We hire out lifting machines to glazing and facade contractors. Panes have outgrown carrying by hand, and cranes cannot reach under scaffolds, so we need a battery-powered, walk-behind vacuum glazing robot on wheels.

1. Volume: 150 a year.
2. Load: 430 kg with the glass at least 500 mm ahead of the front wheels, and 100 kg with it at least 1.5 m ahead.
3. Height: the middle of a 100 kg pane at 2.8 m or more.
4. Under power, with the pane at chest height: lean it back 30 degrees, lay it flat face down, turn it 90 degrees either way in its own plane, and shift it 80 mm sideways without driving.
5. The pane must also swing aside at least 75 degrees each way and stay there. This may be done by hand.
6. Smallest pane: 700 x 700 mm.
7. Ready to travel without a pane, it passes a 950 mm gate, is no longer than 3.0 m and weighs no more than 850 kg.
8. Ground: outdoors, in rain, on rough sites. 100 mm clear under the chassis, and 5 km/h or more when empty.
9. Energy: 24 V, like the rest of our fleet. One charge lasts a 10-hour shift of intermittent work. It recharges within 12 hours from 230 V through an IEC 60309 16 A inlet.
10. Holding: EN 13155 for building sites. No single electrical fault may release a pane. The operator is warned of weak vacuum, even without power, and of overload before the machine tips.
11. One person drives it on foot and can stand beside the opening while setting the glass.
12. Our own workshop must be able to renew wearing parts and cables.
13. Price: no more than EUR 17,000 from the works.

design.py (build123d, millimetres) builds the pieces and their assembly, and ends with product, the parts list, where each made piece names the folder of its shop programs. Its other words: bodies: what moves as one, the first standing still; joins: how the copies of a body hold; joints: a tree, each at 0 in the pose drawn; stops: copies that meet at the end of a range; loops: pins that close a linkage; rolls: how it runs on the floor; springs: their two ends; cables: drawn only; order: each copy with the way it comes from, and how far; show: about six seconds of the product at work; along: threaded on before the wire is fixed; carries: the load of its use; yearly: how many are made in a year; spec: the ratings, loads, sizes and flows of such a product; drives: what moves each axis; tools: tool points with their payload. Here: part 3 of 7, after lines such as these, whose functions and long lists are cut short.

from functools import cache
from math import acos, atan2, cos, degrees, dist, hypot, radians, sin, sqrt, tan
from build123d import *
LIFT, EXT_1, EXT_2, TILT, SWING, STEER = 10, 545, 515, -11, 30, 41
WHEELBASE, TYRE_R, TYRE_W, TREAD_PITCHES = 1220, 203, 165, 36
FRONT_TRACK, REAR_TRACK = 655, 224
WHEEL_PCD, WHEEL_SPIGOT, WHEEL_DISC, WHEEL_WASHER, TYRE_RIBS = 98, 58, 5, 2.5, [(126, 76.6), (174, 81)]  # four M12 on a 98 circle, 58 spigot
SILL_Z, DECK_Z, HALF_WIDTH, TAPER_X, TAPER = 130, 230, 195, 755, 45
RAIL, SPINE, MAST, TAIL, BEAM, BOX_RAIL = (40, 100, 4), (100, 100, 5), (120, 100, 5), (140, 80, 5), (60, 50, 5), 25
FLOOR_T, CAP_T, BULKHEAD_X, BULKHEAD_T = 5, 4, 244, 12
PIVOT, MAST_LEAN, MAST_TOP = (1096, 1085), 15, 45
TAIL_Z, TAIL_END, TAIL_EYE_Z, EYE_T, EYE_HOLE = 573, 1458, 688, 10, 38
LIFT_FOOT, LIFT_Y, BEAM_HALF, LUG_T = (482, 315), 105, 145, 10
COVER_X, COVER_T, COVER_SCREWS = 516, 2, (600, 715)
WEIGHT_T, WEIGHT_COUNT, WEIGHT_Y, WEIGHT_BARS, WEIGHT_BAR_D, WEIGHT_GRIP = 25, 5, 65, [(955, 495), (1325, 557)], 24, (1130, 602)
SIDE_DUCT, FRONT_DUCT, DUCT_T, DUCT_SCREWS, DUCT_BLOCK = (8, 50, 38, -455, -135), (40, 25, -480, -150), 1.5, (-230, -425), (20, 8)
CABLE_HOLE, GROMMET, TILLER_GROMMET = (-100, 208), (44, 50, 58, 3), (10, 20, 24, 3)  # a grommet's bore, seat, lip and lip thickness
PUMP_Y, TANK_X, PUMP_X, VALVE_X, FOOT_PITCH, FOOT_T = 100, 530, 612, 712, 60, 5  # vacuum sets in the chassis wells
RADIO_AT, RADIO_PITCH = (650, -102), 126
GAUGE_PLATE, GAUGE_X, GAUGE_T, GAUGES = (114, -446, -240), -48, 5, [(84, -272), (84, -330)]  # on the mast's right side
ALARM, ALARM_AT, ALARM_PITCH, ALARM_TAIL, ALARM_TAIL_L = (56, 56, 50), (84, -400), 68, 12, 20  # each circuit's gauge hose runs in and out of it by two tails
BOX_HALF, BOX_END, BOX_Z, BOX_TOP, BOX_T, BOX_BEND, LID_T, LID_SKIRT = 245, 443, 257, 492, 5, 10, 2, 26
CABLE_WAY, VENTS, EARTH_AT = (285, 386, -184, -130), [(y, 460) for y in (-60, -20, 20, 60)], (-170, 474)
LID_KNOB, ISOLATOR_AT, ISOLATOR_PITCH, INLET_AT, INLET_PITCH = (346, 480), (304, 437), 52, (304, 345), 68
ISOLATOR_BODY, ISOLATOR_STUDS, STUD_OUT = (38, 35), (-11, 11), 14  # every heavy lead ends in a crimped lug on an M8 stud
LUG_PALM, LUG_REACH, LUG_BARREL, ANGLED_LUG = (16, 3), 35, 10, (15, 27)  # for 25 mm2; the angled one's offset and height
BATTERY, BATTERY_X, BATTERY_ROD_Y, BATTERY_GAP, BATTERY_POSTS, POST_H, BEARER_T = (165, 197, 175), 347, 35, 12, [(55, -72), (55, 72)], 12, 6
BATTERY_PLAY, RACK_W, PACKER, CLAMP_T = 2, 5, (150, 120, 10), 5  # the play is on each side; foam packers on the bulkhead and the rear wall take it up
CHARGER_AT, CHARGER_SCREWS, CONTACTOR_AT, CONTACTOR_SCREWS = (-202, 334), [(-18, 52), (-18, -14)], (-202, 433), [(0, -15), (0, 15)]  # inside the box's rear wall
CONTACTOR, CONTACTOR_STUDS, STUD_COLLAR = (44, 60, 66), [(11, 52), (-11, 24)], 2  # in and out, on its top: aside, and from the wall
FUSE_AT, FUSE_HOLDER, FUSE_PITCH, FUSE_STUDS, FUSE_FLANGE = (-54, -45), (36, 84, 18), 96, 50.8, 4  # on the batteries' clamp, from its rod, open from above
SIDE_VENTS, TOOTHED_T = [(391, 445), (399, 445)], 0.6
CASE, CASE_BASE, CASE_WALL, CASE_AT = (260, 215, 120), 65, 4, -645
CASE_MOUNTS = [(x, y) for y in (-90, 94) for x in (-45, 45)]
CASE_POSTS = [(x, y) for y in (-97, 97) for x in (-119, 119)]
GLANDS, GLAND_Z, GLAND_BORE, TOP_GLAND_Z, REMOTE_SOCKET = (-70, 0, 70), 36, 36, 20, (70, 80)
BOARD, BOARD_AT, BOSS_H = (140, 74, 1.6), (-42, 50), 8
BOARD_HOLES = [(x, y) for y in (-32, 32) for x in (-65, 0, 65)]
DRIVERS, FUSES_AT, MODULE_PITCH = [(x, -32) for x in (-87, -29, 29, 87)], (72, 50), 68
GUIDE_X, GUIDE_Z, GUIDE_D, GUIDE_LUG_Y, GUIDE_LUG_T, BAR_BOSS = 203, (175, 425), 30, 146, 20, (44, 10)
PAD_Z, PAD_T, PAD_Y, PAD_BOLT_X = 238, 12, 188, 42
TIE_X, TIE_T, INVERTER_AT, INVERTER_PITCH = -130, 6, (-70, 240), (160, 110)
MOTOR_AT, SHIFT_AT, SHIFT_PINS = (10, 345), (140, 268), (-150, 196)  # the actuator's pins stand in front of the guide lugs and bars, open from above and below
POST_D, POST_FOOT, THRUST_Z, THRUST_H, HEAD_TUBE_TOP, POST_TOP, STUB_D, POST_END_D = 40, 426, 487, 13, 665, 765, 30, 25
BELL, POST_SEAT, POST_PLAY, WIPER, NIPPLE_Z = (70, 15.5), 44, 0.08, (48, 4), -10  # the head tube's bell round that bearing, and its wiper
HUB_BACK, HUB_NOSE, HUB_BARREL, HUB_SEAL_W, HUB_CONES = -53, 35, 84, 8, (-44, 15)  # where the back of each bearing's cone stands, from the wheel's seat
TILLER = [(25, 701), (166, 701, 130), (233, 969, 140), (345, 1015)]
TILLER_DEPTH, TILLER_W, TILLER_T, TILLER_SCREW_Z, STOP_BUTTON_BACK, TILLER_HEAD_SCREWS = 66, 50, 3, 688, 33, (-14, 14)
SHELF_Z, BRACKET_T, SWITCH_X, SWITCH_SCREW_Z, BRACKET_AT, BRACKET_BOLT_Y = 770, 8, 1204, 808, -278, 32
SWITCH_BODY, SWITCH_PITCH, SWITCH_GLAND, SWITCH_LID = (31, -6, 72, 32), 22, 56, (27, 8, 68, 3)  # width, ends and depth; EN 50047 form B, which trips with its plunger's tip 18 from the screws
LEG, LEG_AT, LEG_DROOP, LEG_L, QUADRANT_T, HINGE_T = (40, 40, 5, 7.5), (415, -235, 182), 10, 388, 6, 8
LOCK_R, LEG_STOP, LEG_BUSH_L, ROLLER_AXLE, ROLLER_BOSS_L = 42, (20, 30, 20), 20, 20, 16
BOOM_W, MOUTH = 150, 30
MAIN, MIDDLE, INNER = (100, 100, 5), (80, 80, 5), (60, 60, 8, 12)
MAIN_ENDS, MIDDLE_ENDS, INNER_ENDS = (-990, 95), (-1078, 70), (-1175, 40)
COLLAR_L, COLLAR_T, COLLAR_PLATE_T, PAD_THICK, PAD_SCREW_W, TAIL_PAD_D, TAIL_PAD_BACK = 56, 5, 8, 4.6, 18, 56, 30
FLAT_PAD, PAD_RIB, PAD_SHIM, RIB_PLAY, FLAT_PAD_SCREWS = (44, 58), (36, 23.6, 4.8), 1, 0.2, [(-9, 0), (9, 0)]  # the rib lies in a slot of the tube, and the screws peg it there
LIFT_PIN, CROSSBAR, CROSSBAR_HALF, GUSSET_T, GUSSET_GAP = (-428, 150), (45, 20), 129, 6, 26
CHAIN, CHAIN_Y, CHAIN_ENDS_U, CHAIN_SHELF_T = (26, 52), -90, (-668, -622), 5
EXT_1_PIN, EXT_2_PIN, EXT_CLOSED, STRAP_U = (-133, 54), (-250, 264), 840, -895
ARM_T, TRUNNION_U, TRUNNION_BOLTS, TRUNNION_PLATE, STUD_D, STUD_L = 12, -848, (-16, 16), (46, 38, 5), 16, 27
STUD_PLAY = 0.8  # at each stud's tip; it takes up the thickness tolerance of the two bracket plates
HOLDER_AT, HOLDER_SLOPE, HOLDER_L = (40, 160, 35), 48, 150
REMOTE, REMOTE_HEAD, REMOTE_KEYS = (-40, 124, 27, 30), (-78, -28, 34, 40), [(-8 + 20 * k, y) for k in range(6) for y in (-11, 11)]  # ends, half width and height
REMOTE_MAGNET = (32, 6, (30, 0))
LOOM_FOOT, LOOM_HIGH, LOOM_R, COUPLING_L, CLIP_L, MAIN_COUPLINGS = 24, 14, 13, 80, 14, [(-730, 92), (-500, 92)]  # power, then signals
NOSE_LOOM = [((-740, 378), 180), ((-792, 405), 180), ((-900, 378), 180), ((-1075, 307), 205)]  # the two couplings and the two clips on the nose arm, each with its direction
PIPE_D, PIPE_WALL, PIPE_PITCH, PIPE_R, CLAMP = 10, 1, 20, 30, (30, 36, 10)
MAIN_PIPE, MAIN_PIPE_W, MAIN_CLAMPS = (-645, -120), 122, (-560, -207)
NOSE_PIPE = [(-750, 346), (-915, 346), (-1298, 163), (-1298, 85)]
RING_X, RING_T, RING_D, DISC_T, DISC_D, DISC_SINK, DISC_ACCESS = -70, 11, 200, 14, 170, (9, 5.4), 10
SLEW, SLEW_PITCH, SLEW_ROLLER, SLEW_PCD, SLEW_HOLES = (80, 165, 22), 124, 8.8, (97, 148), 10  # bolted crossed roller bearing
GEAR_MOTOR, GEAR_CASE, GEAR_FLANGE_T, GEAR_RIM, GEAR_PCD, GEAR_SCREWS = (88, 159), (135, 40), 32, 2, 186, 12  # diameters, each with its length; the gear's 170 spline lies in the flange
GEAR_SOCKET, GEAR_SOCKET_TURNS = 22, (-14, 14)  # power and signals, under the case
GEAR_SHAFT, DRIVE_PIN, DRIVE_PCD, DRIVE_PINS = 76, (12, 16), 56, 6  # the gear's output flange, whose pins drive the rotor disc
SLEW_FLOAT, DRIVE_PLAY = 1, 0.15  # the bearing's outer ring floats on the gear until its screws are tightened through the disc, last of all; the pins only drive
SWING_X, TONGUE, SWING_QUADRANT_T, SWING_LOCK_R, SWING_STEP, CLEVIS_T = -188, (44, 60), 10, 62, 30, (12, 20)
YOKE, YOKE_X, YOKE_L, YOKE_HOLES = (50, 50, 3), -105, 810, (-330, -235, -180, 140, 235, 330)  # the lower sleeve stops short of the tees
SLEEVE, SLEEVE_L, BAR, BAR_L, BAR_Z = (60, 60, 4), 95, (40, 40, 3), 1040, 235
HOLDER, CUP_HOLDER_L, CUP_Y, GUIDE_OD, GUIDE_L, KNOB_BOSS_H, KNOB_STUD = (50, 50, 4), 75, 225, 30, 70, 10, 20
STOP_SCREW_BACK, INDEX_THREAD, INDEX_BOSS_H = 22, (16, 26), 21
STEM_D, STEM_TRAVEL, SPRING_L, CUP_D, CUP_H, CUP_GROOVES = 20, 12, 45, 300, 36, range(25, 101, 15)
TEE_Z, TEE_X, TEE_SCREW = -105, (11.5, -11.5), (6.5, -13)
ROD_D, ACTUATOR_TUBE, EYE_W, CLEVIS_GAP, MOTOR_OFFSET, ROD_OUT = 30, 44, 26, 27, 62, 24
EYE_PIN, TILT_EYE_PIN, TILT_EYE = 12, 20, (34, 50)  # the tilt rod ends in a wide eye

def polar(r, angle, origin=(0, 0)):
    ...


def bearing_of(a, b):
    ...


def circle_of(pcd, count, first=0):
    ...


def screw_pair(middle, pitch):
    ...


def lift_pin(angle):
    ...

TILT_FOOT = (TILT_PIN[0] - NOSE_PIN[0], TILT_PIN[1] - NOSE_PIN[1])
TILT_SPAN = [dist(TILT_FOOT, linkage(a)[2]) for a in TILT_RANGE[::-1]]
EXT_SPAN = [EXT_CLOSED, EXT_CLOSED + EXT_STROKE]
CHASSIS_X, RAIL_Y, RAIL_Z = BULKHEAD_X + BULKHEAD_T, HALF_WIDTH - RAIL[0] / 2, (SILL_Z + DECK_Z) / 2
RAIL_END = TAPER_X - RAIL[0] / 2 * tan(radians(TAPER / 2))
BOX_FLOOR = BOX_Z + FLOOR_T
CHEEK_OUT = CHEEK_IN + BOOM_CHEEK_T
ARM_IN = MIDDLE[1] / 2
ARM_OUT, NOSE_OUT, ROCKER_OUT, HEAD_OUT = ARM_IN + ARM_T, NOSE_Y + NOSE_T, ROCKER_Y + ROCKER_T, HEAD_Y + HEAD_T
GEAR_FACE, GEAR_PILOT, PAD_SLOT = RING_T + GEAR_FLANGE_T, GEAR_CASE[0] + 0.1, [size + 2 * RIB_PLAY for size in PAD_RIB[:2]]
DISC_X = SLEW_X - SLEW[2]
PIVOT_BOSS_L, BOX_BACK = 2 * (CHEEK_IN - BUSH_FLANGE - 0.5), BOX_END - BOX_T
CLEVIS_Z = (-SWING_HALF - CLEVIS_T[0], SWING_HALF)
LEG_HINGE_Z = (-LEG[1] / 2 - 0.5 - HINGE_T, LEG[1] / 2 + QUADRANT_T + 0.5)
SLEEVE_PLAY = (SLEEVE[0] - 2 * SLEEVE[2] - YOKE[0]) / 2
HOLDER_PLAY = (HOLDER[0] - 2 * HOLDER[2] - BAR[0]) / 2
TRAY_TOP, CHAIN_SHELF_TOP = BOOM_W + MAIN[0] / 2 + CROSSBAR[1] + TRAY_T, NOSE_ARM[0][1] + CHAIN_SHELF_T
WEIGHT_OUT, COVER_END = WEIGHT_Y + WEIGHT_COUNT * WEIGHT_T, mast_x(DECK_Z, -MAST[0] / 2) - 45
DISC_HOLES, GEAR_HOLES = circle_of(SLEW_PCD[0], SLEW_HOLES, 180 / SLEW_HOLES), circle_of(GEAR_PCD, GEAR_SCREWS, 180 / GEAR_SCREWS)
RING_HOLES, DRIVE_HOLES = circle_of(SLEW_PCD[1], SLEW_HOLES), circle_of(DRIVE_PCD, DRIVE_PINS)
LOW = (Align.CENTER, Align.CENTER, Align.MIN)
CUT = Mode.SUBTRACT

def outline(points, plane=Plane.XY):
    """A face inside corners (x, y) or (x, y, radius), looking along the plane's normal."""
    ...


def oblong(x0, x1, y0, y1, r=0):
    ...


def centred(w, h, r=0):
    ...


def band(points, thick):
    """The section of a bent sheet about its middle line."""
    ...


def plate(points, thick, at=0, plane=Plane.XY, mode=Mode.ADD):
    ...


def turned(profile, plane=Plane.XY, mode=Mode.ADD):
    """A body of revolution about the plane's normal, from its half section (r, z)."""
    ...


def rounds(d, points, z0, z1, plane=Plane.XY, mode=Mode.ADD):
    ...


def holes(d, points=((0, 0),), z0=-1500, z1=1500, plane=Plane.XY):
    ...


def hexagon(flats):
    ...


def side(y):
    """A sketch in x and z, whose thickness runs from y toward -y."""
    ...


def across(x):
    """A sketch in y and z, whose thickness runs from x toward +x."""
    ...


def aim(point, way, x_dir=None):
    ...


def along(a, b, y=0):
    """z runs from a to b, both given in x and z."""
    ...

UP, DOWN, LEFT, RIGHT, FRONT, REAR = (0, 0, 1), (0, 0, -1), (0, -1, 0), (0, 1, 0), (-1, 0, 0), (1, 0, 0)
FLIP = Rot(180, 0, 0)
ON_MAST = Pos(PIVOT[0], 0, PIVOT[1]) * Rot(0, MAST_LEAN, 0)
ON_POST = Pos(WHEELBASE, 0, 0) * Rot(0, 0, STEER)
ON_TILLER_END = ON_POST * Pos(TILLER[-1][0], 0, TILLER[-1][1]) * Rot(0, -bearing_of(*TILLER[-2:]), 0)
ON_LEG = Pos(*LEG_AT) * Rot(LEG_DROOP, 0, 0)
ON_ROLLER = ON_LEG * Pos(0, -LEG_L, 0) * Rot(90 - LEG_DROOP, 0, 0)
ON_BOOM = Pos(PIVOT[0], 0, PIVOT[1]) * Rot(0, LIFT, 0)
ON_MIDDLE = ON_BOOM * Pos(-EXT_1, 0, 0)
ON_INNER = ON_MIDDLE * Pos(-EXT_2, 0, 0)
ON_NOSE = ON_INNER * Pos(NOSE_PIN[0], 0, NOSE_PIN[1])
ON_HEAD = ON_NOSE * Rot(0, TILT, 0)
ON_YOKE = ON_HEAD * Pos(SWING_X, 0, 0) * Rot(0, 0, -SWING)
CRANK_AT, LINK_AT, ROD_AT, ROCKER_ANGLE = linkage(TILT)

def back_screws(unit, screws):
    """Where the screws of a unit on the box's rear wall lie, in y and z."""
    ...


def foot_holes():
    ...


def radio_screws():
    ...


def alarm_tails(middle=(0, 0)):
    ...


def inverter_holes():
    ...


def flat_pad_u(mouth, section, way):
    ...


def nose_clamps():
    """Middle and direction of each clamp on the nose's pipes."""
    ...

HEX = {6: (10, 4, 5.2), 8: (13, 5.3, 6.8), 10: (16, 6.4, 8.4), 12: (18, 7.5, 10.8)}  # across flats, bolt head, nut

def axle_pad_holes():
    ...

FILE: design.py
def make_axle_housing():
    """Tubes, pads and gear case of the transaxle; the origin is the middle of the axle."""
    end, motor, top = FRONT_TRACK / 2 - 13, (MOTOR_AT[0], MOTOR_AT[1] - TYRE_R), PAD_Z - TYRE_R
    with BuildPart() as p:
        turned([(0, -end), (35, -end), (35, 44 - end), (25, 54 - end), (25, end - 54), (35, end - 44), (35, end), (0, end)], Plane.XZ)
        plate([(-70, -70, 66), (70, -70, 66), (motor[0] + 76, motor[1] + 76, 70), (motor[0] - 76, motor[1] + 76, 70)], 70, -140, Plane.XZ)
        rounds(96, [(0, 0)], -152, -56, Plane.XZ)
        for y in (-PAD_Y, PAD_Y):
            plate(oblong(-58, 58, y - 24, y + 24, 6), 16, top - 16)
        holes(12, axle_pad_holes())
        holes(25.05, z0=end - 120, plane=Plane.XZ)
        holes(25.05, z1=120 - end, plane=Plane.XZ)
    return p.part


def make_traction_motor():
    with BuildPart() as p:
        turned([(0, 0), (74, 0), (74, 12), (68, 12), (68, 165), (71, 165), (71, 178, 5), (0, 178)])
        plate(oblong(60, 88, -32, 32, 4), 50, 100)  # terminal block
    return p.part


def make_motor_brake():
    with BuildPart() as p:
        turned([(0, 0), (58, 0), (58, 48, 12), (0, 48)])
    return p.part


def make_axle_hub():
    """z = 0 is the wheel's seat."""
    with BuildPart() as p:
        turned([(0, -130), (12.5, -130), (12.5, -12.5), (62, -12.5), (62, 0), (WHEEL_SPIGOT / 2 - 0.1, 0), (WHEEL_SPIGOT / 2 - 0.1, 9), (0, 9)])
        rounds(12, circle_of(WHEEL_PCD, 4), 0, 20)
        plate(hexagon(22), 10, 9)
        rounds(12, [(0, 0)], 19, 24)
    return p.part


# ================================================================ bought units: linear actuators; z runs from the rear pin along the rod, x to the motor
def make_actuator_drive(pin_plane, pin=EYE_PIN):
    far, r = MOTOR_OFFSET + 38, pin / 2 + 9
    with BuildPart() as p:
        plate([(-30, -38, 24), (far, -38, 36), (far, 38, 36), (-30, 38, 24)], 63, 22)
        chamfer(p.edges().group_by(Axis.Z)[0], 9)
        plate(oblong(-31, far + 1, -39, 39), 1.5, 46, mode=CUT)  # the seam of the gear cover, and its screws
        plate([(-29, -37, 23), (far - 1, -37, 35), (far - 1, 37, 35), (-29, 37, 23)], 1.5, 46)
        holes(7, [(x, s * y) for x, y in ((-8, 22), (72, 18)) for s in (-1, 1)], z1=25)
        plate([(ACTUATOR_TUBE / 2, -37, 8), (far - 1, -37, 35), (far - 1, 37, 35), (ACTUATOR_TUBE / 2, 37, 8)], 160, 85)
        chamfer(p.edges().group_by(Axis.Z)[-1], 5)
        rounds(14, [(40, -15), (40, 15)], 245, 268)  # plugs of the power and signal leads
        plate([(-r, 23), (-r, -r, r - 0.1), (r, -r, r - 0.1), (r, 23)], EYE_W, -EYE_W / 2, pin_plane)
        holes(pin + 0.05, plane=pin_plane)
    return p.part


def make_inline_drive():
    return make_actuator_drive(Plane.XZ)


def make_tilt_drive():
    return make_actuator_drive(Plane.XZ, TILT_EYE_PIN)


def make_turned_drive():
    return make_actuator_drive(Plane.YZ)


def actuator_profile(span):
    """The fluted extrusion, and the wiper's cap at its end."""
    end, half = span[0] - ROD_OUT, ACTUATOR_TUBE / 2
    plate(centred(ACTUATOR_TUBE, ACTUATOR_TUBE, 8), end - 85, 85)
    with Locations(*[Rot(0, 0, turn) * Pos(half, s * 9, 85) for turn in (90, 180, 270) for s in (-1, 1)]):
        Box(2, 2.5, end - 95, align=LOW, mode=CUT)


def actuator_bore(span):
    end = span[0] - ROD_OUT
    holes(36, z0=end - 50 - (span[1] - span[0]), z1=end - 20)
    holes(ROD_D + 0.06, z0=end - 21)


def make_actuator_tube(span):
    with BuildPart() as p:
        actuator_profile(span)
        actuator_bore(span)
    return p.part


def make_trunnion_tube():
    at, floor = EXT_2_PIN[0] - TRUNNION_U, ARM_OUT - STUD_L - STUD_PLAY
    with BuildPart() as p:
        actuator_profile(EXT_SPAN)
        plate(centred(60, 2 * ARM_IN - 1, 3), 60, at - 30)
        for x in (-36, 28):
            plate(oblong(x, x + 8, -ARM_IN + 2, ARM_IN - 2, 2), 112, at - 56)
        actuator_bore(EXT_SPAN)
        for z0, z1 in ((floor, ARM_OUT), (-ARM_OUT, -floor)):
            holes(STUD_D + 0.05, [(0, at)], z0, z1, Plane.XZ)
    return p.part


def rod_profile(span):
    """Behind the eye; the nut at the far end runs between the ends of the tube's bore."""
    length = ROD_OUT + 50 + span[1] - span[0]
    return [(ROD_D / 2, 30 - length), (17.95, 30 - length), (17.95, -length), (0, -length)]


def make_actuator_rod(span):
    with BuildPart() as p:
        turned([(0, 14), (12, 14), (ROD_D / 2, 11), *rod_profile(span)])
        for y in (EYE_W / 2, -EYE_W / 2 - 5):
            plate(oblong(-20, 20, y, y + 5), 40, -22, mode=CUT)
        holes(EYE_PIN + 0.05, plane=Plane.XZ)
    return p.part


def make_tilt_rod():
    with BuildPart() as p:
        turned([(0, 0), (ROD_D / 2, 0), *rod_profile(TILT_SPAN)])
        rounds(TILT_EYE[0], [(0, 0)], -TILT_EYE[1] / 2, TILT_EYE[1] / 2, Plane.XZ)
        holes(TILT_EYE_PIN + 0.05, plane=Plane.XZ)
    return p.part


# ================================================================ bought units: rotation, vacuum
def make_gear_motor():
    """z = 0 is the back of the ring plate, through which it goes in from the front; its flange carries the slewing bearing."""
    r, length, case, seat, relief, rim = GEAR_MOTOR[0] / 2, GEAR_MOTOR[1], GEAR_CASE[0] / 2, (SLEW[1] + SLEW_FLOAT) / 2, SLEW_PITCH / 2 + 1, GEAR_FACE + GEAR_RIM
    with BuildPart() as p:
        turned([(0, GEAR_FACE - 1), (relief, GEAR_FACE - 1), (relief, GEAR_FACE), (seat, GEAR_FACE), (seat, rim - 0.5), (seat + 0.5, rim), (RING_D / 2, rim), (RING_D / 2, RING_T),
                (case, RING_T), (case, 1 - GEAR_CASE[1]), (case - 1, -GEAR_CASE[1]), (r, -GEAR_CASE[1]), (r, -135), (r - 8, -135), (r - 8, -length, 6), (0, -length)])
        holes(GEAR_SHAFT + 0.05, z0=-10)
        holes(GEAR_SHAFT + 8, z0=-9.1, z1=-0.9)
        holes(6.6, GEAR_HOLES)
        holes(5, RING_HOLES, GEAR_FACE - 10)
        for turn in GEAR_SOCKET_TURNS:
            holes(12, z0=case - 12, plane=Plane((0, 0, -GEAR_SOCKET), z_dir=(*polar(1, 90 + turn), 0)))
    return p.part


def make_gear_shaft():
    r, face, pin, tip = GEAR_SHAFT / 2, GEAR_FACE + 1, (DRIVE_PIN[0] - DRIVE_PLAY) / 2, DRIVE_PIN[1] + 1
    with BuildPart() as p:
        turned([(0, -9), (r + 3.9, -9), (r + 3.9, -1), (r, -1), (r, face), (0, face)])
        for x, y in DRIVE_HOLES:
            turned([(0, 0), (pin, 0), (pin, tip - 1), (pin - 1, tip), (0, tip)], Plane((x, y, face)))
    return p.part


def make_motor_plug():
    """z = 0 lies on the gear's case; the lead leaves along x."""
    with BuildPart() as p:
        turned([(0, -9), (6, -9), (6, 0), (8, 0), (8, 25, 3), (0, 25)])
        turned([(0, 0), (7.5, 0), (7.5, 34), (6, 50), (0, 50)], Plane.YZ.shift_origin((0, 0, 16)))
    return p.part


def make_vacuum_gauge():
    with BuildPart() as p:
        turned([(1.5, -26), (3, -26), (3, -14), (5, -14), (5, 0), (25, 0, 3), (25, 26), (22, 26), (22, 23), (0, 23), (0, -4), (1.5, -4)])
        for angle in range(-45, 226, 27):
            plate(band([polar(16, angle), polar(20, angle)], 0.8), 1, 22.6, mode=CUT)
        plate([(-1.5, -4), (1.5, -4), (0.3, 15), (-0.3, 15)], 1, 23)
    return p.part


def make_cup_disc():
    """z = 0 seats on the stem."""
    with BuildPart() as p:
        turned([(4, -16), (8, -16), (8, 0), (22, 0), (26, 12), (86, 14), (88, 16), (88, 24), (4, 24)])
        holes(6, circle_of(130, 6, 15), 0, 18)
    return p.part


def make_cup_rubber():
    r = CUP_D / 2
    with BuildPart() as p:
        turned([(6, 24), (88, 24), (88, 15), (118, 17, 20), (r, CUP_H - 2), (r, CUP_H), (r - 8, CUP_H), (124, 28, 10), (112, 31), (6, 31)])
        for ring in CUP_GROOVES:
            turned(oblong(ring - 2, ring + 2, 29.5, CUP_H), mode=CUT)
    return p.part


def make_hose_elbow():
    with BuildPart() as p:
        turned([(0, -9), (6.58, -9), (6.58, 0), (9, 0), (9, 26, 3), (0, 26)])
        turned([(0, 0), (6.5, 0), (6.5, 20), (8.5, 20), (8.5, 34), (6.5, 36), (6.5, 48), (0, 48)], Plane.YZ.shift_origin((0, 0, 16)))
        holes(7, z1=19)
        holes(7, [(0, 16)], 0, plane=Plane.YZ)
    return p.part


def make_hose_tee():
    """The run lies along y, the branch along z."""
    with BuildPart() as p:
        plate(oblong(-11, 11, -22, 22, 2), 32)
        rounds(14, [(0, 16)], -44, 44, Plane.XZ)
        rounds(14, [(0, 6)], 30, 52)
        holes(7, [(0, 16)], plane=Plane.XZ)
        holes(7, [(0, 6)], 16)
        holes(3.4, [TEE_SCREW])
    return p.part


def make_pipe_fitting(length, flats):
    """A compression fitting that takes 12 of the pipe's end, with a hose tail."""
    with BuildPart() as p:
        plate(hexagon(flats), 14, -12)
        plate(hexagon(flats), 10, length - 26)
        rounds(14, [(0, 0)], 0, length)
        holes(PIPE_D, z1=0)
        holes(7)
    return p.part


def make_pipe_clamp():
    """One half of a DIN 3015-3 twin clamp."""
    with BuildPart() as p:
        plate(centred(*CLAMP[:2], 3), CLAMP[2] - 0.3)
        holes(PIPE_D, [(s * PIPE_PITCH / 2, CLAMP[2]) for s in (-1, 1)], plane=Plane.YZ)
        holes(6.6)
    return p.part


def foot_features(x0, x1):
    plate(oblong(x0, x1, -FOOT_PITCH / 2 - 9, FOOT_PITCH / 2 + 9, 4), FOOT_T)
    holes(5.5, [(0, s * FOOT_PITCH / 2) for s in (-1, 1)], z1=FOOT_T)


def make_vacuum_tank():
    with BuildPart() as p:
        turned([(0, -195), (35, -195, 20), (35, -14, 20), (7, -14), (7, 4), (0, 4)], Plane.YZ.shift_origin((0, 0, 42)))
        turned([(0, -193), (33, -193, 18), (33, -16, 18), (3.5, -16), (3.5, 4), (0, 4)], Plane.YZ.shift_origin((0, 0, 42)), CUT)
        plate(oblong(-160, -40, -10, 10), 8)
        foot_features(-170, 10)
    return p.part


def make_vacuum_pump():
    with BuildPart() as p:
        rounds(48, [(0, 32)], -50, 14, Plane.YZ)
        plate(oblong(12, 62, -26, 26, 8), 70, 4)
        plate(oblong(-40, 20, -12, 12), 10, 2)
        rounds(10, [(37, -12), (37, 12)], 74, 82)
        foot_features(-44, 62)
    return p.part


def make_valve_block():
    with BuildPart() as p:
        plate(oblong(-20, 20, -22, 22, 3), 34, 4)
        rounds(22, [(-6, -10)], 38, 72)  # release solenoid
        rounds(16, [(8, 11)], 38, 66)  # vacuum sensor
        rounds(11, [(11, -13)], 38, 62)  # window switch
        foot_features(-20, 20)
    return p.part


# ================================================================ bought units: electrics
def make_battery():
    with BuildPart() as p:
        plate(centred(*BATTERY[:2], 6), BATTERY[2])
        rounds(LUG_PALM[0], BATTERY_POSTS, BATTERY[2], BATTERY[2] + POST_H)
        holes(8, BATTERY_POSTS, BATTERY[2])
    return p.part


def make_cable_lug():
    """z = 0 lies on the terminal; the lead leaves along x."""
    half, r = LUG_PALM[0] / 2, LUG_BARREL / 2
    with BuildPart() as p:
        plate([(-half, -half, half - 0.1), (14, -half), (14, half), (-half, half, half - 0.1)], LUG_PALM[1])
        rounds(LUG_BARREL - 0.2, [(0, r)], 12, LUG_REACH, Plane.YZ)
        holes(7, [(0, r)], 17, plane=Plane.YZ)
        holes(8.4)
    return p.part


def make_angled_lug():
    """The lead leaves along the stud."""
    half, (aside, high) = LUG_PALM[0] / 2, ANGLED_LUG
    with BuildPart() as p:
        plate(oblong(-half, aside + half - 2, -half, half, half - 2), LUG_PALM[1])
        rounds(LUG_BARREL - 0.2, [(aside, 0)], 0, high)
        holes(7, [(aside, 0)], 8)
        holes(8.4)
    return p.part


def make_fuse_holder():
    wide, long, seat = FUSE_HOLDER
    with BuildPart() as p:
        plate(centred(wide, FUSE_PITCH + 12, 3), FUSE_FLANGE)
        plate(centred(wide, long, 3), seat - 2)
        plate(centred(LUG_PALM[0], FUSE_STUDS + LUG_PALM[0], 3), seat)  # the strip fuse's blades, and its body
        plate(centred(18, 26, 2), seat + 8)
        for y in (-9, 9):  # blade fuses
            plate(oblong(11, 16, y - 7, y + 7, 1), seat + 10)
        rounds(8, screw_pair((0, 0), FUSE_STUDS), seat, seat + STUD_OUT)
        holes(5.5, screw_pair((0, 0), FUSE_PITCH))
    return p.part


def make_contactor():
    top = CONTACTOR[1] / 2
    with BuildPart() as p:
        add(make_wall_unit(CONTACTOR, CONTACTOR_SCREWS))
        rounds(LUG_PALM[0], CONTACTOR_STUDS, top - 6, top + STUD_COLLAR, Plane.XZ)
        rounds(8, CONTACTOR_STUDS, top, top + STUD_COLLAR + STUD_OUT, Plane.XZ)
    return p.part


def make_wall_unit(size, screws):
    """A cased unit that is screwed to a panel from behind."""
    with BuildPart() as p:
        plate(centred(*size[:2], 6), size[2])
        holes(5, screws, z1=12)
    return p.part


def make_module(size, pitch, hole, ribs=0):
    """A unit on a flange with two screw holes along y."""
    with BuildPart() as p:
        plate(centred(size[0], pitch + 12, 3), 3)
        plate(centred(*size[:2], 3), size[2])
        holes(hole, [(0, s * pitch / 2) for s in (-1, 1)])
        for k in range(ribs):
            plate(oblong(8 * k - 4 * ribs + 2, 8 * k - 4 * ribs + 6, -size[1], size[1]), 8, size[2] - 8, mode=CUT)
    return p.part


def make_alarm():
    with BuildPart() as p:
        add(make_module(ALARM, ALARM_PITCH, 4.5))
        rounds(6, alarm_tails(), -ALARM_TAIL_L, 0)
        holes(3, alarm_tails(), z1=0)
        holes(3, [(0, 0), *circle_of(14, 6)], ALARM[2] - 2)  # sounder
    return p.part


def make_inverter():
    with BuildPart() as p:
        plate(centred(INVERTER_PITCH[0] + 20, INVERTER_PITCH[1] + 20, 5), 8)
        plate(centred(INVERTER_PITCH[0] - 16, INVERTER_PITCH[1] + 14, 10), 44)
        rounds(14, [(24 * k, 0) for k in range(-2, 3)], 44, 56)  # B+, B-, U, V, W
        holes(6.6, [(y - INVERTER_AT[0], z - INVERTER_AT[1]) for y, z in inverter_holes()])
    return p.part


def make_grommet(sizes, wall):
    bore, seat, lip, thick = sizes[0] / 2, sizes[1] / 2, sizes[2] / 2, sizes[3]
    with BuildPart() as p:
        turned([(bore, -thick, 2), (lip, -thick, 2), (lip, 0), (seat, 0), (seat, wall), (lip, wall), (lip, wall + thick, 2), (bore, wall + thick, 2)])
    return p.part


def make_isolator():
    r, back = ISOLATOR_BODY[0] / 2, -ISOLATOR_BODY[1]
    with BuildPart() as p:
        turned([(0, back), (r, back), (r, 0), (32, 0), (32, 5), (13, 5), (11, 22), (5, 22), (5, 12), (8, 12), (8, 8), (0, 8)])
        rounds(8, [(x, 0) for x in ISOLATOR_STUDS], back - STUD_OUT, back)
        holes(5.5, screw_pair((0, 0), ISOLATOR_PITCH))
    return p.part


def make_isolator_key():
    with BuildPart() as p:
        turned([(0, 8), (7.9, 8), (7.9, 12), (4.9, 12), (4.9, 22), (6.5, 22), (6.5, 38), (0, 38)])
        plate([(-8, 30), (42, 34, 3), (42, 50, 5), (-8, 50, 5)], 6, -3, Plane.XZ)
    return p.part


def make_inlet_base():
    with BuildPart() as p:
        plate(centred(64, 86, 5), 20)
        holes(5, screw_pair((0, 0), INLET_PITCH), z1=12)
        holes(20)
    return p.part


def make_inlet_body():
    with BuildPart() as p:
        plate([(-28, 20), (28, 20), (28, 42, 6), (-28, 76, 5)], 54, -27, Plane.YZ)
        turned([(0, 0), (26, 0), (26, 10), (22, 10), (22, 52), (19, 52), (19, 14), (0, 14)], Plane((0, -22, 48), z_dir=(0, -1, 0.2)))
    return p.part

def make_radio():
    with BuildPart() as p:
        plate(centred(RADIO_PITCH + 14, 26, 6), 4)
        plate(centred(108, 96, 26), 30)
        with BuildSketch(Plane.XY.offset(30)):
            RectangleRounded(100, 88, 24)
        extrude(amount=14, taper=25)
        turned([(0, 44), (17, 44), (12, 66), (0, 66)])
        holes(4.5, [(s * RADIO_PITCH / 2, 0) for s in (-1, 1)])
    return p.part


def make_aerial():
    with BuildPart() as p:
        turned([(0, 66), (8, 66), (5, 92), (4, 152, 3), (0, 152)])
    return p.part


def make_remote():
    with BuildPart() as p:
        for x0, x1, half, high in (REMOTE, REMOTE_HEAD):
            plate(oblong(x0, x1, -half, half, 11), high)
        fillet(p.edges().group_by(Axis.Z)[-1], 5)
        plate(oblong(REMOTE_HEAD[1] + 8, REMOTE[1] - 20, -21, 21, 5), 1, REMOTE[3])  # membrane keypad
        rounds(14, REMOTE_KEYS, REMOTE[3], REMOTE[3] + 3)
        holes(REMOTE_MAGNET[0], [REMOTE_MAGNET[2]], z1=REMOTE_MAGNET[1])
    return p.part


def make_remote_magnet():
    with BuildPart() as p:
        rounds(REMOTE_MAGNET[0], [REMOTE_MAGNET[2]], 0, REMOTE_MAGNET[1])
    return p.part


def make_remote_stop():
    with BuildPart() as p:
        turned([(0, 0), (9, 0), (9, 9), (15, 10), (15, 19, 4), (0, 20)], Plane((REMOTE_HEAD[0], 0, REMOTE_HEAD[3] / 2), z_dir=FRONT))
    return p.part


def module_screws():
    return [(x, y + s * MODULE_PITCH / 2) for x, y in DRIVERS + [FUSES_AT] for s in (-1, 1)]


def board_screws():
    return [(BOARD_AT[0] + x, BOARD_AT[1] + y) for x, y in BOARD_HOLES]


def make_case_base():
    with BuildPart() as p:
        plate(centred(*CASE[:2], 8), CASE_BASE)
        plate(centred(CASE[0] - 2 * CASE_WALL, CASE[1] - 2 * CASE_WALL, 4), CASE_BASE, CASE_WALL, mode=CUT)
        rounds(16, CASE_POSTS, 0, CASE_BASE)
        rounds(7, board_screws(), 0, CASE_WALL + BOSS_H)
        rounds(12, module_screws(), 0, CASE_WALL + BOSS_H)
        rounds(GLAND_BORE + 16, [(x, GLAND_Z) for x in GLANDS], CASE[1] / 2, CASE[1] / 2 + 12, Plane.XZ)
        rounds(GLAND_BORE + 10, [(x, GLAND_Z) for x in GLANDS], CASE[1] / 2, CASE[1] / 2 + 36, Plane.XZ)
        rounds(36, [(0, TOP_GLAND_Z)], -CASE[1] / 2 - 22, -CASE[1] / 2, Plane.XZ)
        holes(GLAND_BORE, [(x, GLAND_Z) for x in GLANDS], CASE[1] / 2 - 6, plane=Plane.XZ)
        holes(16, [(0, TOP_GLAND_Z)], z1=6 - CASE[1] / 2, plane=Plane.XZ)
        holes(5.5, CASE_MOUNTS)
        holes(4, CASE_POSTS, CASE_BASE - 16)
        holes(3, board_screws(), 2)
        holes(4, module_screws(), 2)
    return p.part


def make_case_lid():
    depth = CASE[2] - CASE_BASE
    with BuildPart() as p:
        plate(centred(*CASE[:2], 8), depth)
        fillet(p.edges().group_by(Axis.Z)[-1], 3)
        plate(centred(CASE[0] - 2 * CASE_WALL, CASE[1] - 2 * CASE_WALL, 4), depth - CASE_WALL, mode=CUT)
        rounds(16, CASE_POSTS, 0, depth - 2)
        rounds(28, [REMOTE_SOCKET], depth, depth + 28)  # capped socket of the wired remote
        holes(4.5, CASE_POSTS)
        holes(8.5, CASE_POSTS, 8)
    return p.part


def make_limit_switch():
    """z = 0 lies on its bracket, y = 0 through its screws."""
    (wide, low, high, deep), axis = SWITCH_BODY, WHEELBASE - SWITCH_X
    with BuildPart() as p:
        plate(oblong(-wide / 2, wide / 2, low, high, 3), deep)
        rounds(20, [(0, axis)], -low, 5 - low, Plane.XZ)
        rounds(8, [(0, axis)], -low, SWITCH_SCREW_Z - POST_TOP - 20 - HEX[10][1], Plane.XZ)
        rounds(22, [(0, axis)], -high - 3, -high, Plane.XZ)  # blanking plug of the top entry
        rounds(20, [(SWITCH_GLAND, axis)], -wide / 2 - 12, 0, Plane.YZ)
        holes(4.3, [(s * SWITCH_PITCH / 2, 0) for s in (-1, 1)])
    return p.part


def make_switch_lid():
    wide, low, high, thick = SWITCH_LID
    with BuildPart() as p:
        plate(oblong(-wide / 2, wide / 2, low, high, 3), thick, SWITCH_BODY[3])
        rounds(5, [(s * (wide / 2 - 4), y) for s in (-1, 1) for y in (low + 4, high - 4)], SWITCH_BODY[3], SWITCH_BODY[3] + thick + 1.5)
    return p.part


def make_stop_button():
    with BuildPart() as p:
        turned([(0, -36), (11, -36), (11, 0), (14, 0), (14, 6), (10, 6), (10, 10), (18, 11), (18, 20, 4), (0, 21)])
    return p.part


def make_beacon():
    with BuildPart() as p:
        lenses = [c for z in (22, 44, 66, 88) for c in ((24, z - 2), (22.5, z - 2), (22.5, z + 2), (24, z + 2))]
        turned([(0, -20), (6, -20), (6, 0), (24, 0), *lenses, (24, 108), (14, 112), (14, 126), (24, 126), (24, 162, 3), (0, 162)])
    return p.part


TILLER_HEAD = [(-16, 23, -26, 30), (30, 29, -25, 43), (100, 40, -19, 59), (165, 45, -11, 67), (238, 41, -11, 65)]  # x, half width, bottom, top
GRIP, GRIP_D = [(34, -8, 12), (140, -150, -20), (205, -138, -10), (195, -92, 30)], 30


@cache
def make_tiller_grips():
    with BuildPart() as p:
        with BuildLine() as path:
            FilletPolyline(*GRIP, *[(x, -y, z) for x, y, z in GRIP[::-1]], radius=26)
        with BuildSketch(Plane(GRIP[0], z_dir=Vector(GRIP[1]) - Vector(GRIP[0]))):
            Circle(GRIP_D / 2)
        sweep(path=path.line)
    return p.part


def make_tiller_head():
    end = Plane.XY.rotated((0, -bearing_of(*TILLER[-2:]), 0))
    grips, half, high = make_tiller_grips(), TILLER_W / 2 - TILLER_T, TILLER_DEPTH / 2 - TILLER_T - 0.2
    with BuildPart() as p:
        loft([outline(oblong(-y, y, z0, z1, 0.55 * y), Plane.YZ.offset(x)) for x, y, z0, z1 in TILLER_HEAD])
        split(bisect_by=Plane((0, 0, 0), z_dir=end.x_dir), keep=Keep.TOP)
        plate(oblong(-18, 0, -half, half), 2 * high, -high, end)
        add(grips, mode=CUT)
        holes(5, [polar(up, bearing_of(*TILLER[-2:]) + 90, polar(-11, bearing_of(*TILLER[-2:]))) for up in TILLER_HEAD_SCREWS], plane=Plane.XZ)
    return p.part


def make_throttle():
    """The butterfly beside the head; it turns about the grip."""
    with BuildPart() as p:
        plate([(-33, -33, 32), (30, -33, 30), (34, 8, 10), (56, 24, 5), (52, 36, 5), (-33, 33, 32)], 18)
        holes(GRIP_D)
    return p.part


def make_belly_button():
    x = TILLER_HEAD[-1][0]
    with BuildPart() as p:
        plate([(x, -16), (x + 9, -16, 3), (x + 19, 30, 70), (x + 11, 67, 3), (x, 67)], 76, -38, Plane.XZ)
    return p.part


# ================================================================ where every copy stands, and on which body
def opposite(place, thick=None):
    """The place on the other side of the machine: for a plate of that thickness, or a piece that is symmetric in its own y."""
    p, flip = Plane(place), lambda v: Vector(v.X, -v.Y, v.Z)
    if thick is None:
        return Plane(flip(p.origin), flip(p.x_dir), flip(p.z_dir)).location
    return Plane(flip(p.origin + p.z_dir * thick), flip(p.x_dir), -flip(p.z_dir)).location


def both(places, thick=None):
    places = places if isinstance(places, list) else [places]
    return places + [opposite(at, thick) for at in places]


def on(frame, points, z=0, turn=Location()):
    return [frame * Pos(x, y, z) * turn for x, y in points]


def lengthwise(z):
    return Pos(0, 0, z) * Rot(0, 90, 0)


def inside_boom(frame, mouth, section, depth):
    """Above and below a boom's mouth, depth from its axis; z points outward."""
    return [frame * aim((flat_pad_u(mouth, section, s), 0, BOOM_W + s * depth), (0, 0, s)) for s in (1, -1)]


def flat_pad_screws(frame, mouth, section):
    return [at for seat in inside_boom(frame, mouth, section, section[0] / 2 + COLLAR_PLATE_T) for at in on(seat, FLAT_PAD_SCREWS)]


def in_both_mouths(below):
    """Under the upper and the lower wall of the main and the middle boom."""
    return [at for frame, ends, section in ((ON_BOOM, MAIN_ENDS, MAIN), (ON_MIDDLE, MIDDLE_ENDS, MIDDLE)) for at in inside_boom(frame, ends[0], section, section[0] / 2 - section[2] - below)]


def around_tail(frame, ends, section):
    return [frame * Pos(ends[1] - TAIL_PAD_BACK, 0, BOOM_W) * Rot(90 * k, 0, 0) * Pos(0, 0, section[0] / 2) for k in range(4)]


def on_wheels(wheels, z):
    return [at for wheel in wheels for at in on(wheel, circle_of(WHEEL_PCD, 4), z)]


def clevis(frame):
    """The two lugs beside an eye at the frame's origin, whose pin lies along z."""
    return [frame * Pos(0, 0, CLEVIS_GAP / 2), frame * Pos(0, 0, -CLEVIS_GAP / 2 - LUG_T)]


HERE, LIFT_TOP = Location(), lift_pin(LIFT)
FRONT_WHEELS = both(side(-FRONT_TRACK / 2) * Pos(0, TYRE_R) * Rot(0, 0, 35))
REAR_WHEELS = [ON_POST * at for at in both(side(-REAR_TRACK / 2) * Pos(0, TYRE_R))]
INNER_CONES, OUTER_CONES = [at * Pos(0, 0, HUB_CONES[0]) for at in REAR_WHEELS], [at * Pos(0, 0, HUB_CONES[1]) * FLIP for at in REAR_WHEELS]
LIFT_FEET = both(side(-LIFT_Y) * Pos(*LIFT_FOOT))
LIFT_HEADS = both(ON_BOOM * side(-LIFT_Y) * Pos(*LIFT_PIN) * Rot(0, 0, 180))
SHIFT_FOOT, SHIFT_HEAD = [Pos(SHIFT_AT[0], y, SHIFT_AT[1]) * Rot(0, 0, turn) for y, turn in zip(SHIFT_PINS, (90, 180))]
LIFT_BARRELS = both(along(LIFT_FOOT, LIFT_TOP, -LIFT_Y) * Rot(0, 0, -90))
SHIFT_BARREL = aim((SHIFT_AT[0], SHIFT_PINS[0], SHIFT_AT[1]), RIGHT, UP)
EXT_1_BARREL = ON_BOOM * aim((EXT_1_PIN[0], 0, EXT_1_PIN[1]), FRONT, DOWN)
EXT_2_BARREL = ON_MIDDLE * aim((EXT_2_PIN[0], 0, EXT_2_PIN[1]), FRONT, UP)
TILT_BARREL = ON_NOSE * along(TILT_FOOT, ROD_AT)
EXT_1_HEAD, EXT_2_HEAD = (EXT_1_PIN[0] - EXT_CLOSED, EXT_1_PIN[1]), (EXT_2_PIN[0] - EXT_CLOSED, EXT_2_PIN[1])
BOX_SIDE = side(-BOX_HALF)
ON_BRACKET = ON_MAST * aim((MAST[0] / 2, 0, BRACKET_AT), REAR)
ON_HOLDER = ON_BOOM * Pos(*HOLDER_AT) * Rot(0, HOLDER_SLOPE, 0)
ON_RING, ON_DISC = [ON_HEAD * aim((x, 0, 0), FRONT) for x in (RING_X, DISC_X)]
ON_SWING = ON_HEAD * Pos(SWING_X, 0, 0)
ON_TILLER_HEAD = ON_POST * Pos(TILLER[-1][0], 0, TILLER[-1][1])
ON_STOP_BUTTON = ON_TILLER_END * Pos(-STOP_BUTTON_BACK, 0, TILLER_DEPTH / 2)
SLEEVES = [ON_YOKE * Pos(YOKE_X + SLEEVE_PLAY, -SLEEVE_PLAY, z) for z in (BAR_Z, -BAR_Z)]
BAR_X = YOKE_X + SLEEVE_PLAY - SLEEVE[0] / 2 - BAR[0] / 2
CUPS = [(s * CUP_Y, z) for z in (1, -1) for s in (-1, 1)]  # upper left, upper right, lower left, lower right
CUP_HOLDERS = [ON_YOKE * Pos(BAR_X + HOLDER_PLAY, y, z * (BAR_Z - HOLDER_PLAY)) * Rot(90 * z, 0, 0) for y, z in CUPS]
STEMS = [at * aim((-GUIDE_L / 2, HOLDER[1] / 2 + GUIDE_OD / 2, 0), FRONT) for at in CUP_HOLDERS]
TEES = [ON_YOKE * side(-YOKE[1] / 2) * Pos(YOKE_X + x, TEE_Z) for x in TEE_X]
PIPE_Y, NOSE_PIPE_Y = -CHEEK_OUT - CLAMP[2], -NOSE_OUT - CLAMP[2]
MAIN_CLAMP_SEATS = on(ON_BOOM * side(-CHEEK_OUT), [(u, MAIN_PIPE_W) for u in MAIN_CLAMPS])
NOSE_CLAMP_SEATS = [ON_INNER * side(-NOSE_OUT) * Pos(*at) * Rot(0, 0, way) for at, way in nose_clamps()]
MAIN_PIPE_ENDS = [ON_BOOM * aim((u, PIPE_Y, MAIN_PIPE_W + s * PIPE_PITCH / 2), way, UP) for u, way in zip(MAIN_PIPE, (FRONT, REAR)) for s in (1, -1)]
NOSE_PIPE_TAILS = [ON_INNER * aim((NOSE_PIPE[0][0], NOSE_PIPE_Y, NOSE_PIPE[0][1] + s * PIPE_PITCH / 2), REAR) for s in (1, -1)]
NOSE_PIPE_ENDS = [ON_INNER * aim((NOSE_PIPE[-1][0] - s * PIPE_PITCH / 2, NOSE_PIPE_Y, NOSE_PIPE[-1][1]), DOWN, RIGHT) for s in (1, -1)]
CHAIN_ENDS = [ON_BOOM * Pos(CHAIN_ENDS_U[0], CHAIN_Y, TRAY_TOP), ON_INNER * Pos(CHAIN_ENDS_U[1], CHAIN_Y, CHAIN_SHELF_TOP)]
ROLLER_FORKS = [ON_ROLLER, opposite(ON_ROLLER) * Rot(0, 0, 180)]
ON_PLUNGER, ON_BATTERIES = ON_YOKE * Pos(-SWING_LOCK_R, 0, CLEVIS_Z[1] + CLEVIS_T[1]), Pos(BATTERY_X, BATTERY_ROD_Y, BOX_FLOOR)
BATTERIES, ON_CLAMP = on(ON_BATTERIES, screw_pair((0, 0), BATTERY[1] + BATTERY_GAP)), ON_BATTERIES * Pos(0, 0, BATTERY[2] + CLAMP_T)
BATTERY_LUGS = [at * Rot(0, 0, way) for at, way in zip([post for cell in BATTERIES for post in on(cell, BATTERY_POSTS, BATTERY[2] + POST_H)], (205, 180, 180, 180))]  # from minus to plus
FUSE_LUGS = [at * Rot(0, 0, way) for at, way in zip(on(ON_CLAMP, screw_pair(FUSE_AT, FUSE_STUDS)[::-1], FUSE_HOLDER[2]), (90, -90))]  # these three pairs: in, then out
ISOLATOR_LUGS = on(BOX_SIDE * Pos(*ISOLATOR_AT), [(x, 0) for x in ISOLATOR_STUDS], -ISOLATOR_BODY[1], FLIP * Rot(0, 0, -90))
CONTACTOR_LUGS = [Pos(BOX_BACK - x, CONTACTOR_AT[0] + y, CONTACTOR_AT[1] + CONTACTOR[1] / 2 + STUD_COLLAR) * Rot(0, 0, way) for (y, x), way in zip(CONTACTOR_STUDS, (90, 180))]
WELL_FLOOR = Pos(0, 0, SILL_Z)
RAILS_X = -MAST[0] / 2 - BOX_RAIL / 2
ON_EARTH = across(CHASSIS_X) * Pos(*EARTH_AT) * Rot(0, 0, -90)
ON_GAUGES, ON_LOCK = ON_MAST * across(GAUGE_X + GAUGE_T), ON_LEG * Pos(0, -LOCK_R, LEG_HINGE_Z[1] + HINGE_T)
ON_REMOTE, ON_STUD = ON_HOLDER * Pos(0, 0, 2), ON_MIDDLE * side(-ARM_OUT) * Pos(TRUNNION_U, EXT_2_PIN[1])
MOTOR_PLUGS = [ON_HEAD * Pos(RING_X + GEAR_SOCKET, 0, 0) * Rot(turn, 0, 0) * aim((0, 0, -GEAR_CASE[0] / 2), DOWN) for turn in GEAR_SOCKET_TURNS]
LOOM_SEATS = [*on(ON_BOOM * side(-MAIN[1] / 2), MAIN_COUPLINGS), *[ON_INNER * side(-ARM_OUT) * Pos(*at) * Rot(0, 0, way) for at, way in NOSE_LOOM]]
POWER_SEATS, SIGNAL_SEATS, CLIP_SEATS = LOOM_SEATS[0:4:2], LOOM_SEATS[1:4:2], LOOM_SEATS[4:]
BAR_STOPS = [ON_YOKE * aim((BAR_X, y * (BAR_L / 2 - STOP_SCREW_BACK), z * BAR_Z), REAR, UP) for z in (1, -1) for y in (-1, 1)]
SPINE_STOPS = [ON_YOKE * aim((YOKE_X, 0, s * (YOKE_L / 2 - STOP_SCREW_BACK)), REAR) for s in (1, -1)]
PLUNGER_SEATS = [at * across(SLEEVE[0] / 2) * Pos(SLEEVE_PLAY, 0) for at in SLEEVES]
SIDE_BLOCKS = [ON_MAST * aim((SIDE_DUCT[1] - DUCT_BLOCK[1], -MAST[1] / 2 - DUCT_BLOCK[0] / 2, z), REAR) for z in DUCT_SCREWS]
FRONT_BLOCKS = both([ON_MAST * side(DUCT_BLOCK[1] - FRONT_DUCT[0]) * Pos(-MAST[0] / 2 - DUCT_BLOCK[0] / 2, z) for z in DUCT_SCREWS])
FRONT_PAIR, REAR_PAIR, LEGS, ROLLERS = ["left wheel", "right wheel"], ["left rear wheel", "right rear wheel"], ["left leg", "right leg"], [f"roller {k}" for k in (1, 2, 3, 4)]
LINKS, HOLDERS, KNOBS = ["left link", "right link"], [f"holder {k}" for k in (1, 2, 3, 4)], [f"knob {k}" for k in (1, 2, 3, 4)]
BARRELS, RODS, LOCKS, CUP_BODIES = ["left lift barrel", "right lift barrel"], ["left lift rod", "right lift rod"], ["left lock", "right lock"], [f"cup {k}" for k in (1, 2, 3, 4)]

PLACES = [  # piece, body (or bodies that share its copies evenly), places
    # chassis weldment
    ("Spine", "frame", [lengthwise(RAIL_Z)]),
    ("Bulkhead", "frame", [across(BULKHEAD_X)]),
    ("Grommet", "frame", on(across(BULKHEAD_X), [CABLE_HOLE])),
    ("Mast", "frame", [ON_MAST]),
    ("Side rail", "frame", both(across(0) * Pos(-RAIL_Y, RAIL_Z))),
    ("Tail rail", "frame", both(Pos(RAIL_END, -RAIL_Y, RAIL_Z) * Rot(0, 0, TAPER) * across(0))),
    ("Floor", "frame", [Pos(0, 0, SILL_Z - FLOOR_T)]),
    ("Mast cap", "frame", [ON_MAST * Pos(0, 0, MAST_TOP)]),
    ("Pivot boss", "frame", [ON_MAST * side(PIVOT_BOSS_L / 2)]),
    ("Tail tube", "frame", [lengthwise(TAIL_Z)]),
    ("Head tube", "frame", [Pos(WHEELBASE, 0, THRUST_Z + THRUST_H)]),
    ("Tail eye", "frame", [across(TAIL_END)]),
    ("Steering stop", "frame", both(side(-TAIL[1] / 2), BRACKET_T)),
    ("Weight bar", "frame", on(side(0), WEIGHT_BARS)),
    ("Mast spacer", "frame", both(on(side(-MAST[1] / 2), WEIGHT_BARS[:1]))),
    ("Tail spacer", "frame", both(on(side(-TAIL[1] / 2), WEIGHT_BARS[1:]))),
    ("Lift beam", "frame", [side(0) * Pos(LIFT_FOOT[0], DECK_Z + BEAM[1] / 2)]),
    ("Beam cap", "frame", both(side(-BEAM_HALF) * Pos(LIFT_FOOT[0], DECK_Z + BEAM[1] / 2), CAP_T)),
    ("Lift foot", "frame", both(clevis(LIFT_FEET[0]), LUG_T)),
    ("Guide lug", "frame", both(on(side(-GUIDE_LUG_Y), [(GUIDE_X, z) for z in GUIDE_Z], 0, Rot(0, 0, 90)), GUIDE_LUG_T)),
    ("Shift foot", "frame", clevis(SHIFT_FOOT)),
    ("Box bearer", "frame", both(side(CABLE_WAY[2]), BEARER_T)),
    ("Box floor", "frame", [Pos(0, 0, BOX_Z)]),
    ("Rod boss", "frame", [Pos(BATTERY_X, BATTERY_ROD_Y, BOX_Z) * FLIP]),
    ("Battery rack", "frame", [ON_BATTERIES, ON_BATTERIES * Pos(0, 0, FLOOR_T) * Rot(0, 180, 0)]),
    ("Box wall", "frame", [HERE]),
    ("Upper leg hinge", "frame", both(ON_LEG * Pos(0, 0, LEG_HINGE_Z[1]), HINGE_T)),
    ("Lower leg hinge", "frame", both(ON_LEG * Pos(0, 0, LEG_HINGE_Z[0]), HINGE_T)),
    ("Leg stop", "frame", both(ON_LEG * Pos(*[-LEG[0] / 2 - 0.1 - size / 2 for size in LEG_STOP[:2]], LEG_HINGE_Z[0] + HINGE_T))),
    ("Box rail", "frame", [ON_MAST * side(0) * Pos(RAILS_X, CASE_AT + y) * Rot(0, 0, 180) for _, y in CASE_MOUNTS[::2]]),
    ("Duct block", "frame", SIDE_BLOCKS + FRONT_BLOCKS),
    ("Gauge plate", "frame", [ON_MAST * across(GAUGE_X)]),
    # on the chassis
    ("Guide bush", "frame", both(on(side(-GUIDE_LUG_Y), [(GUIDE_X, z) for z in GUIDE_Z]))),
    ("Post bush", "frame", [Pos(WHEELBASE, 0, THRUST_Z + THRUST_H + 1), Pos(WHEELBASE, 0, HEAD_TUBE_TOP - WIPER[1] - 1) * FLIP]),
    ("Post wiper", "frame", [Pos(WHEELBASE, 0, HEAD_TUBE_TOP - WIPER[1])]),
    ("Grease nipple", "frame", [aim((WHEELBASE + BELL[0] / 2, 0, THRUST_Z + THRUST_H + NIPPLE_Z), REAR)]),
    ("Pivot bush", "frame", both(ON_MAST * side(-PIVOT_BOSS_L / 2))),
    ("Thrust washer", "frame", [Pos(WHEELBASE, 0, THRUST_Z + THRUST_H) * FLIP]),
    ("Counterweight", "frame", both([side(-WEIGHT_Y - k * WEIGHT_T) for k in range(WEIGHT_COUNT)], WEIGHT_T)),
    ("Weight washer", "frame", both(on(side(-WEIGHT_OUT), WEIGHT_BARS))),
    ("Weight bolt", "frame", both(on(side(-WEIGHT_OUT), WEIGHT_BARS, 2.5))),
    ("Vacuum tank", "frame", on(WELL_FLOOR, [(TANK_X, -PUMP_Y), (TANK_X, PUMP_Y)])),
    ("Vacuum pump", "frame", on(WELL_FLOOR, [(PUMP_X, -PUMP_Y), (PUMP_X, PUMP_Y)])),
    ("Valve block", "frame", on(WELL_FLOOR, [(VALVE_X, -PUMP_Y), (VALVE_X, PUMP_Y)])),
    ("Foot screw", "frame", on(WELL_FLOOR, foot_holes(), FOOT_T)),
    ("Left deck cover", "frame", [Pos(0, 0, DECK_Z)]),
    ("Right deck cover", "frame", [Pos(0, 0, DECK_Z)]),
    ("Cover screw", "frame", both(on(HERE, [(x, -RAIL_Y) for x in COVER_SCREWS], DECK_Z + COVER_T))),
    ("Radio", "frame", [Pos(*RADIO_AT, DECK_Z + COVER_T)]),
    ("Aerial", "frame", [Pos(*RADIO_AT, DECK_Z + COVER_T)]),
    ("Radio screw", "frame", on(HERE, radio_screws(), DECK_Z + COVER_T + 4)),
    ("Radio nut", "frame", on(HERE, radio_screws(), DECK_Z, FLIP)),
    ("Cover guard", "frame", both(Pos(COVER_END, -32, DECK_Z + COVER_T))),
    ("Way guard", "frame", [Pos(sum(CABLE_WAY[:2]) / 2, CABLE_WAY[2], BOX_FLOOR) * Rot(0, 0, 90)]),
    ("Earth washer", "frame", [ON_EARTH, ON_EARTH * Pos(0, 0, TOOTHED_T + 1.7)]),
    ("Earth lug", "frame", [ON_EARTH * Pos(0, 0, TOOTHED_T)]),
    ("Earth screw", "frame", [ON_EARTH * Pos(0, 0, 2 * TOOTHED_T + 1.7)]),
    ("Battery packer", "frame", [aim((x, at.position.Y, BOX_FLOOR + BATTERY[2] / 2), way) for x, way in ((CHASSIS_X, REAR), (BOX_BACK, FRONT)) for at in BATTERIES]),
    ("Battery", "frame", BATTERIES),
    ("Battery rod", "frame", [Pos(BATTERY_X, BATTERY_ROD_Y, BOX_FLOOR + BATTERY[2] + 19)]),
    ("Battery clamp", "frame", [ON_CLAMP * Pos(0, 0, -CLAMP_T)]),
    ("Battery nut", "frame", [ON_CLAMP]),
    ("Charger", "frame", [aim((BOX_BACK, *CHARGER_AT), FRONT)]),
    ("Charger screw", "frame", on(across(BOX_END), back_screws(CHARGER_AT, CHARGER_SCREWS))),
    ("Fuse screw", "frame", on(ON_CLAMP, screw_pair(FUSE_AT, FUSE_PITCH), FUSE_FLANGE)),
    ("Main fuse", "frame", on(ON_CLAMP, [FUSE_AT])),
    ("Contactor", "frame", [aim((BOX_BACK, *CONTACTOR_AT), FRONT)]),
    ("Contactor screw", "frame", on(across(BOX_END), back_screws(CONTACTOR_AT, CONTACTOR_SCREWS))),
    ("Isolator", "frame", on(BOX_SIDE, [ISOLATOR_AT])),
    ("Isolator key", "isolator key", on(BOX_SIDE, [ISOLATOR_AT], 0, Rot(0, 0, 180))),
    ("Cable lug", "frame", CONTACTOR_LUGS + FUSE_LUGS + BATTERY_LUGS),
    ("Angled lug", "frame", ISOLATOR_LUGS),
    ("Terminal nut", "frame", [at * Pos(0, 0, LUG_PALM[1]) for at in ISOLATOR_LUGS + CONTACTOR_LUGS + FUSE_LUGS]),
    ("Terminal bolt", "frame", [at * Pos(0, 0, LUG_PALM[1]) for at in BATTERY_LUGS]),
    ("Inlet base", "frame", on(BOX_SIDE, [INLET_AT])),
    ("Inlet body", "frame", on(BOX_SIDE, [INLET_AT])),
    ("Panel screw", "frame", on(BOX_SIDE, screw_pair(ISOLATOR_AT, ISOLATOR_PITCH), 5)),
    ("Inlet screw", "frame", on(BOX_SIDE, screw_pair(INLET_AT, INLET_PITCH), -BOX_T, FLIP)),
    ("Inlet gland", "frame", on(BOX_SIDE, [INLET_AT], -BOX_T, FLIP)),
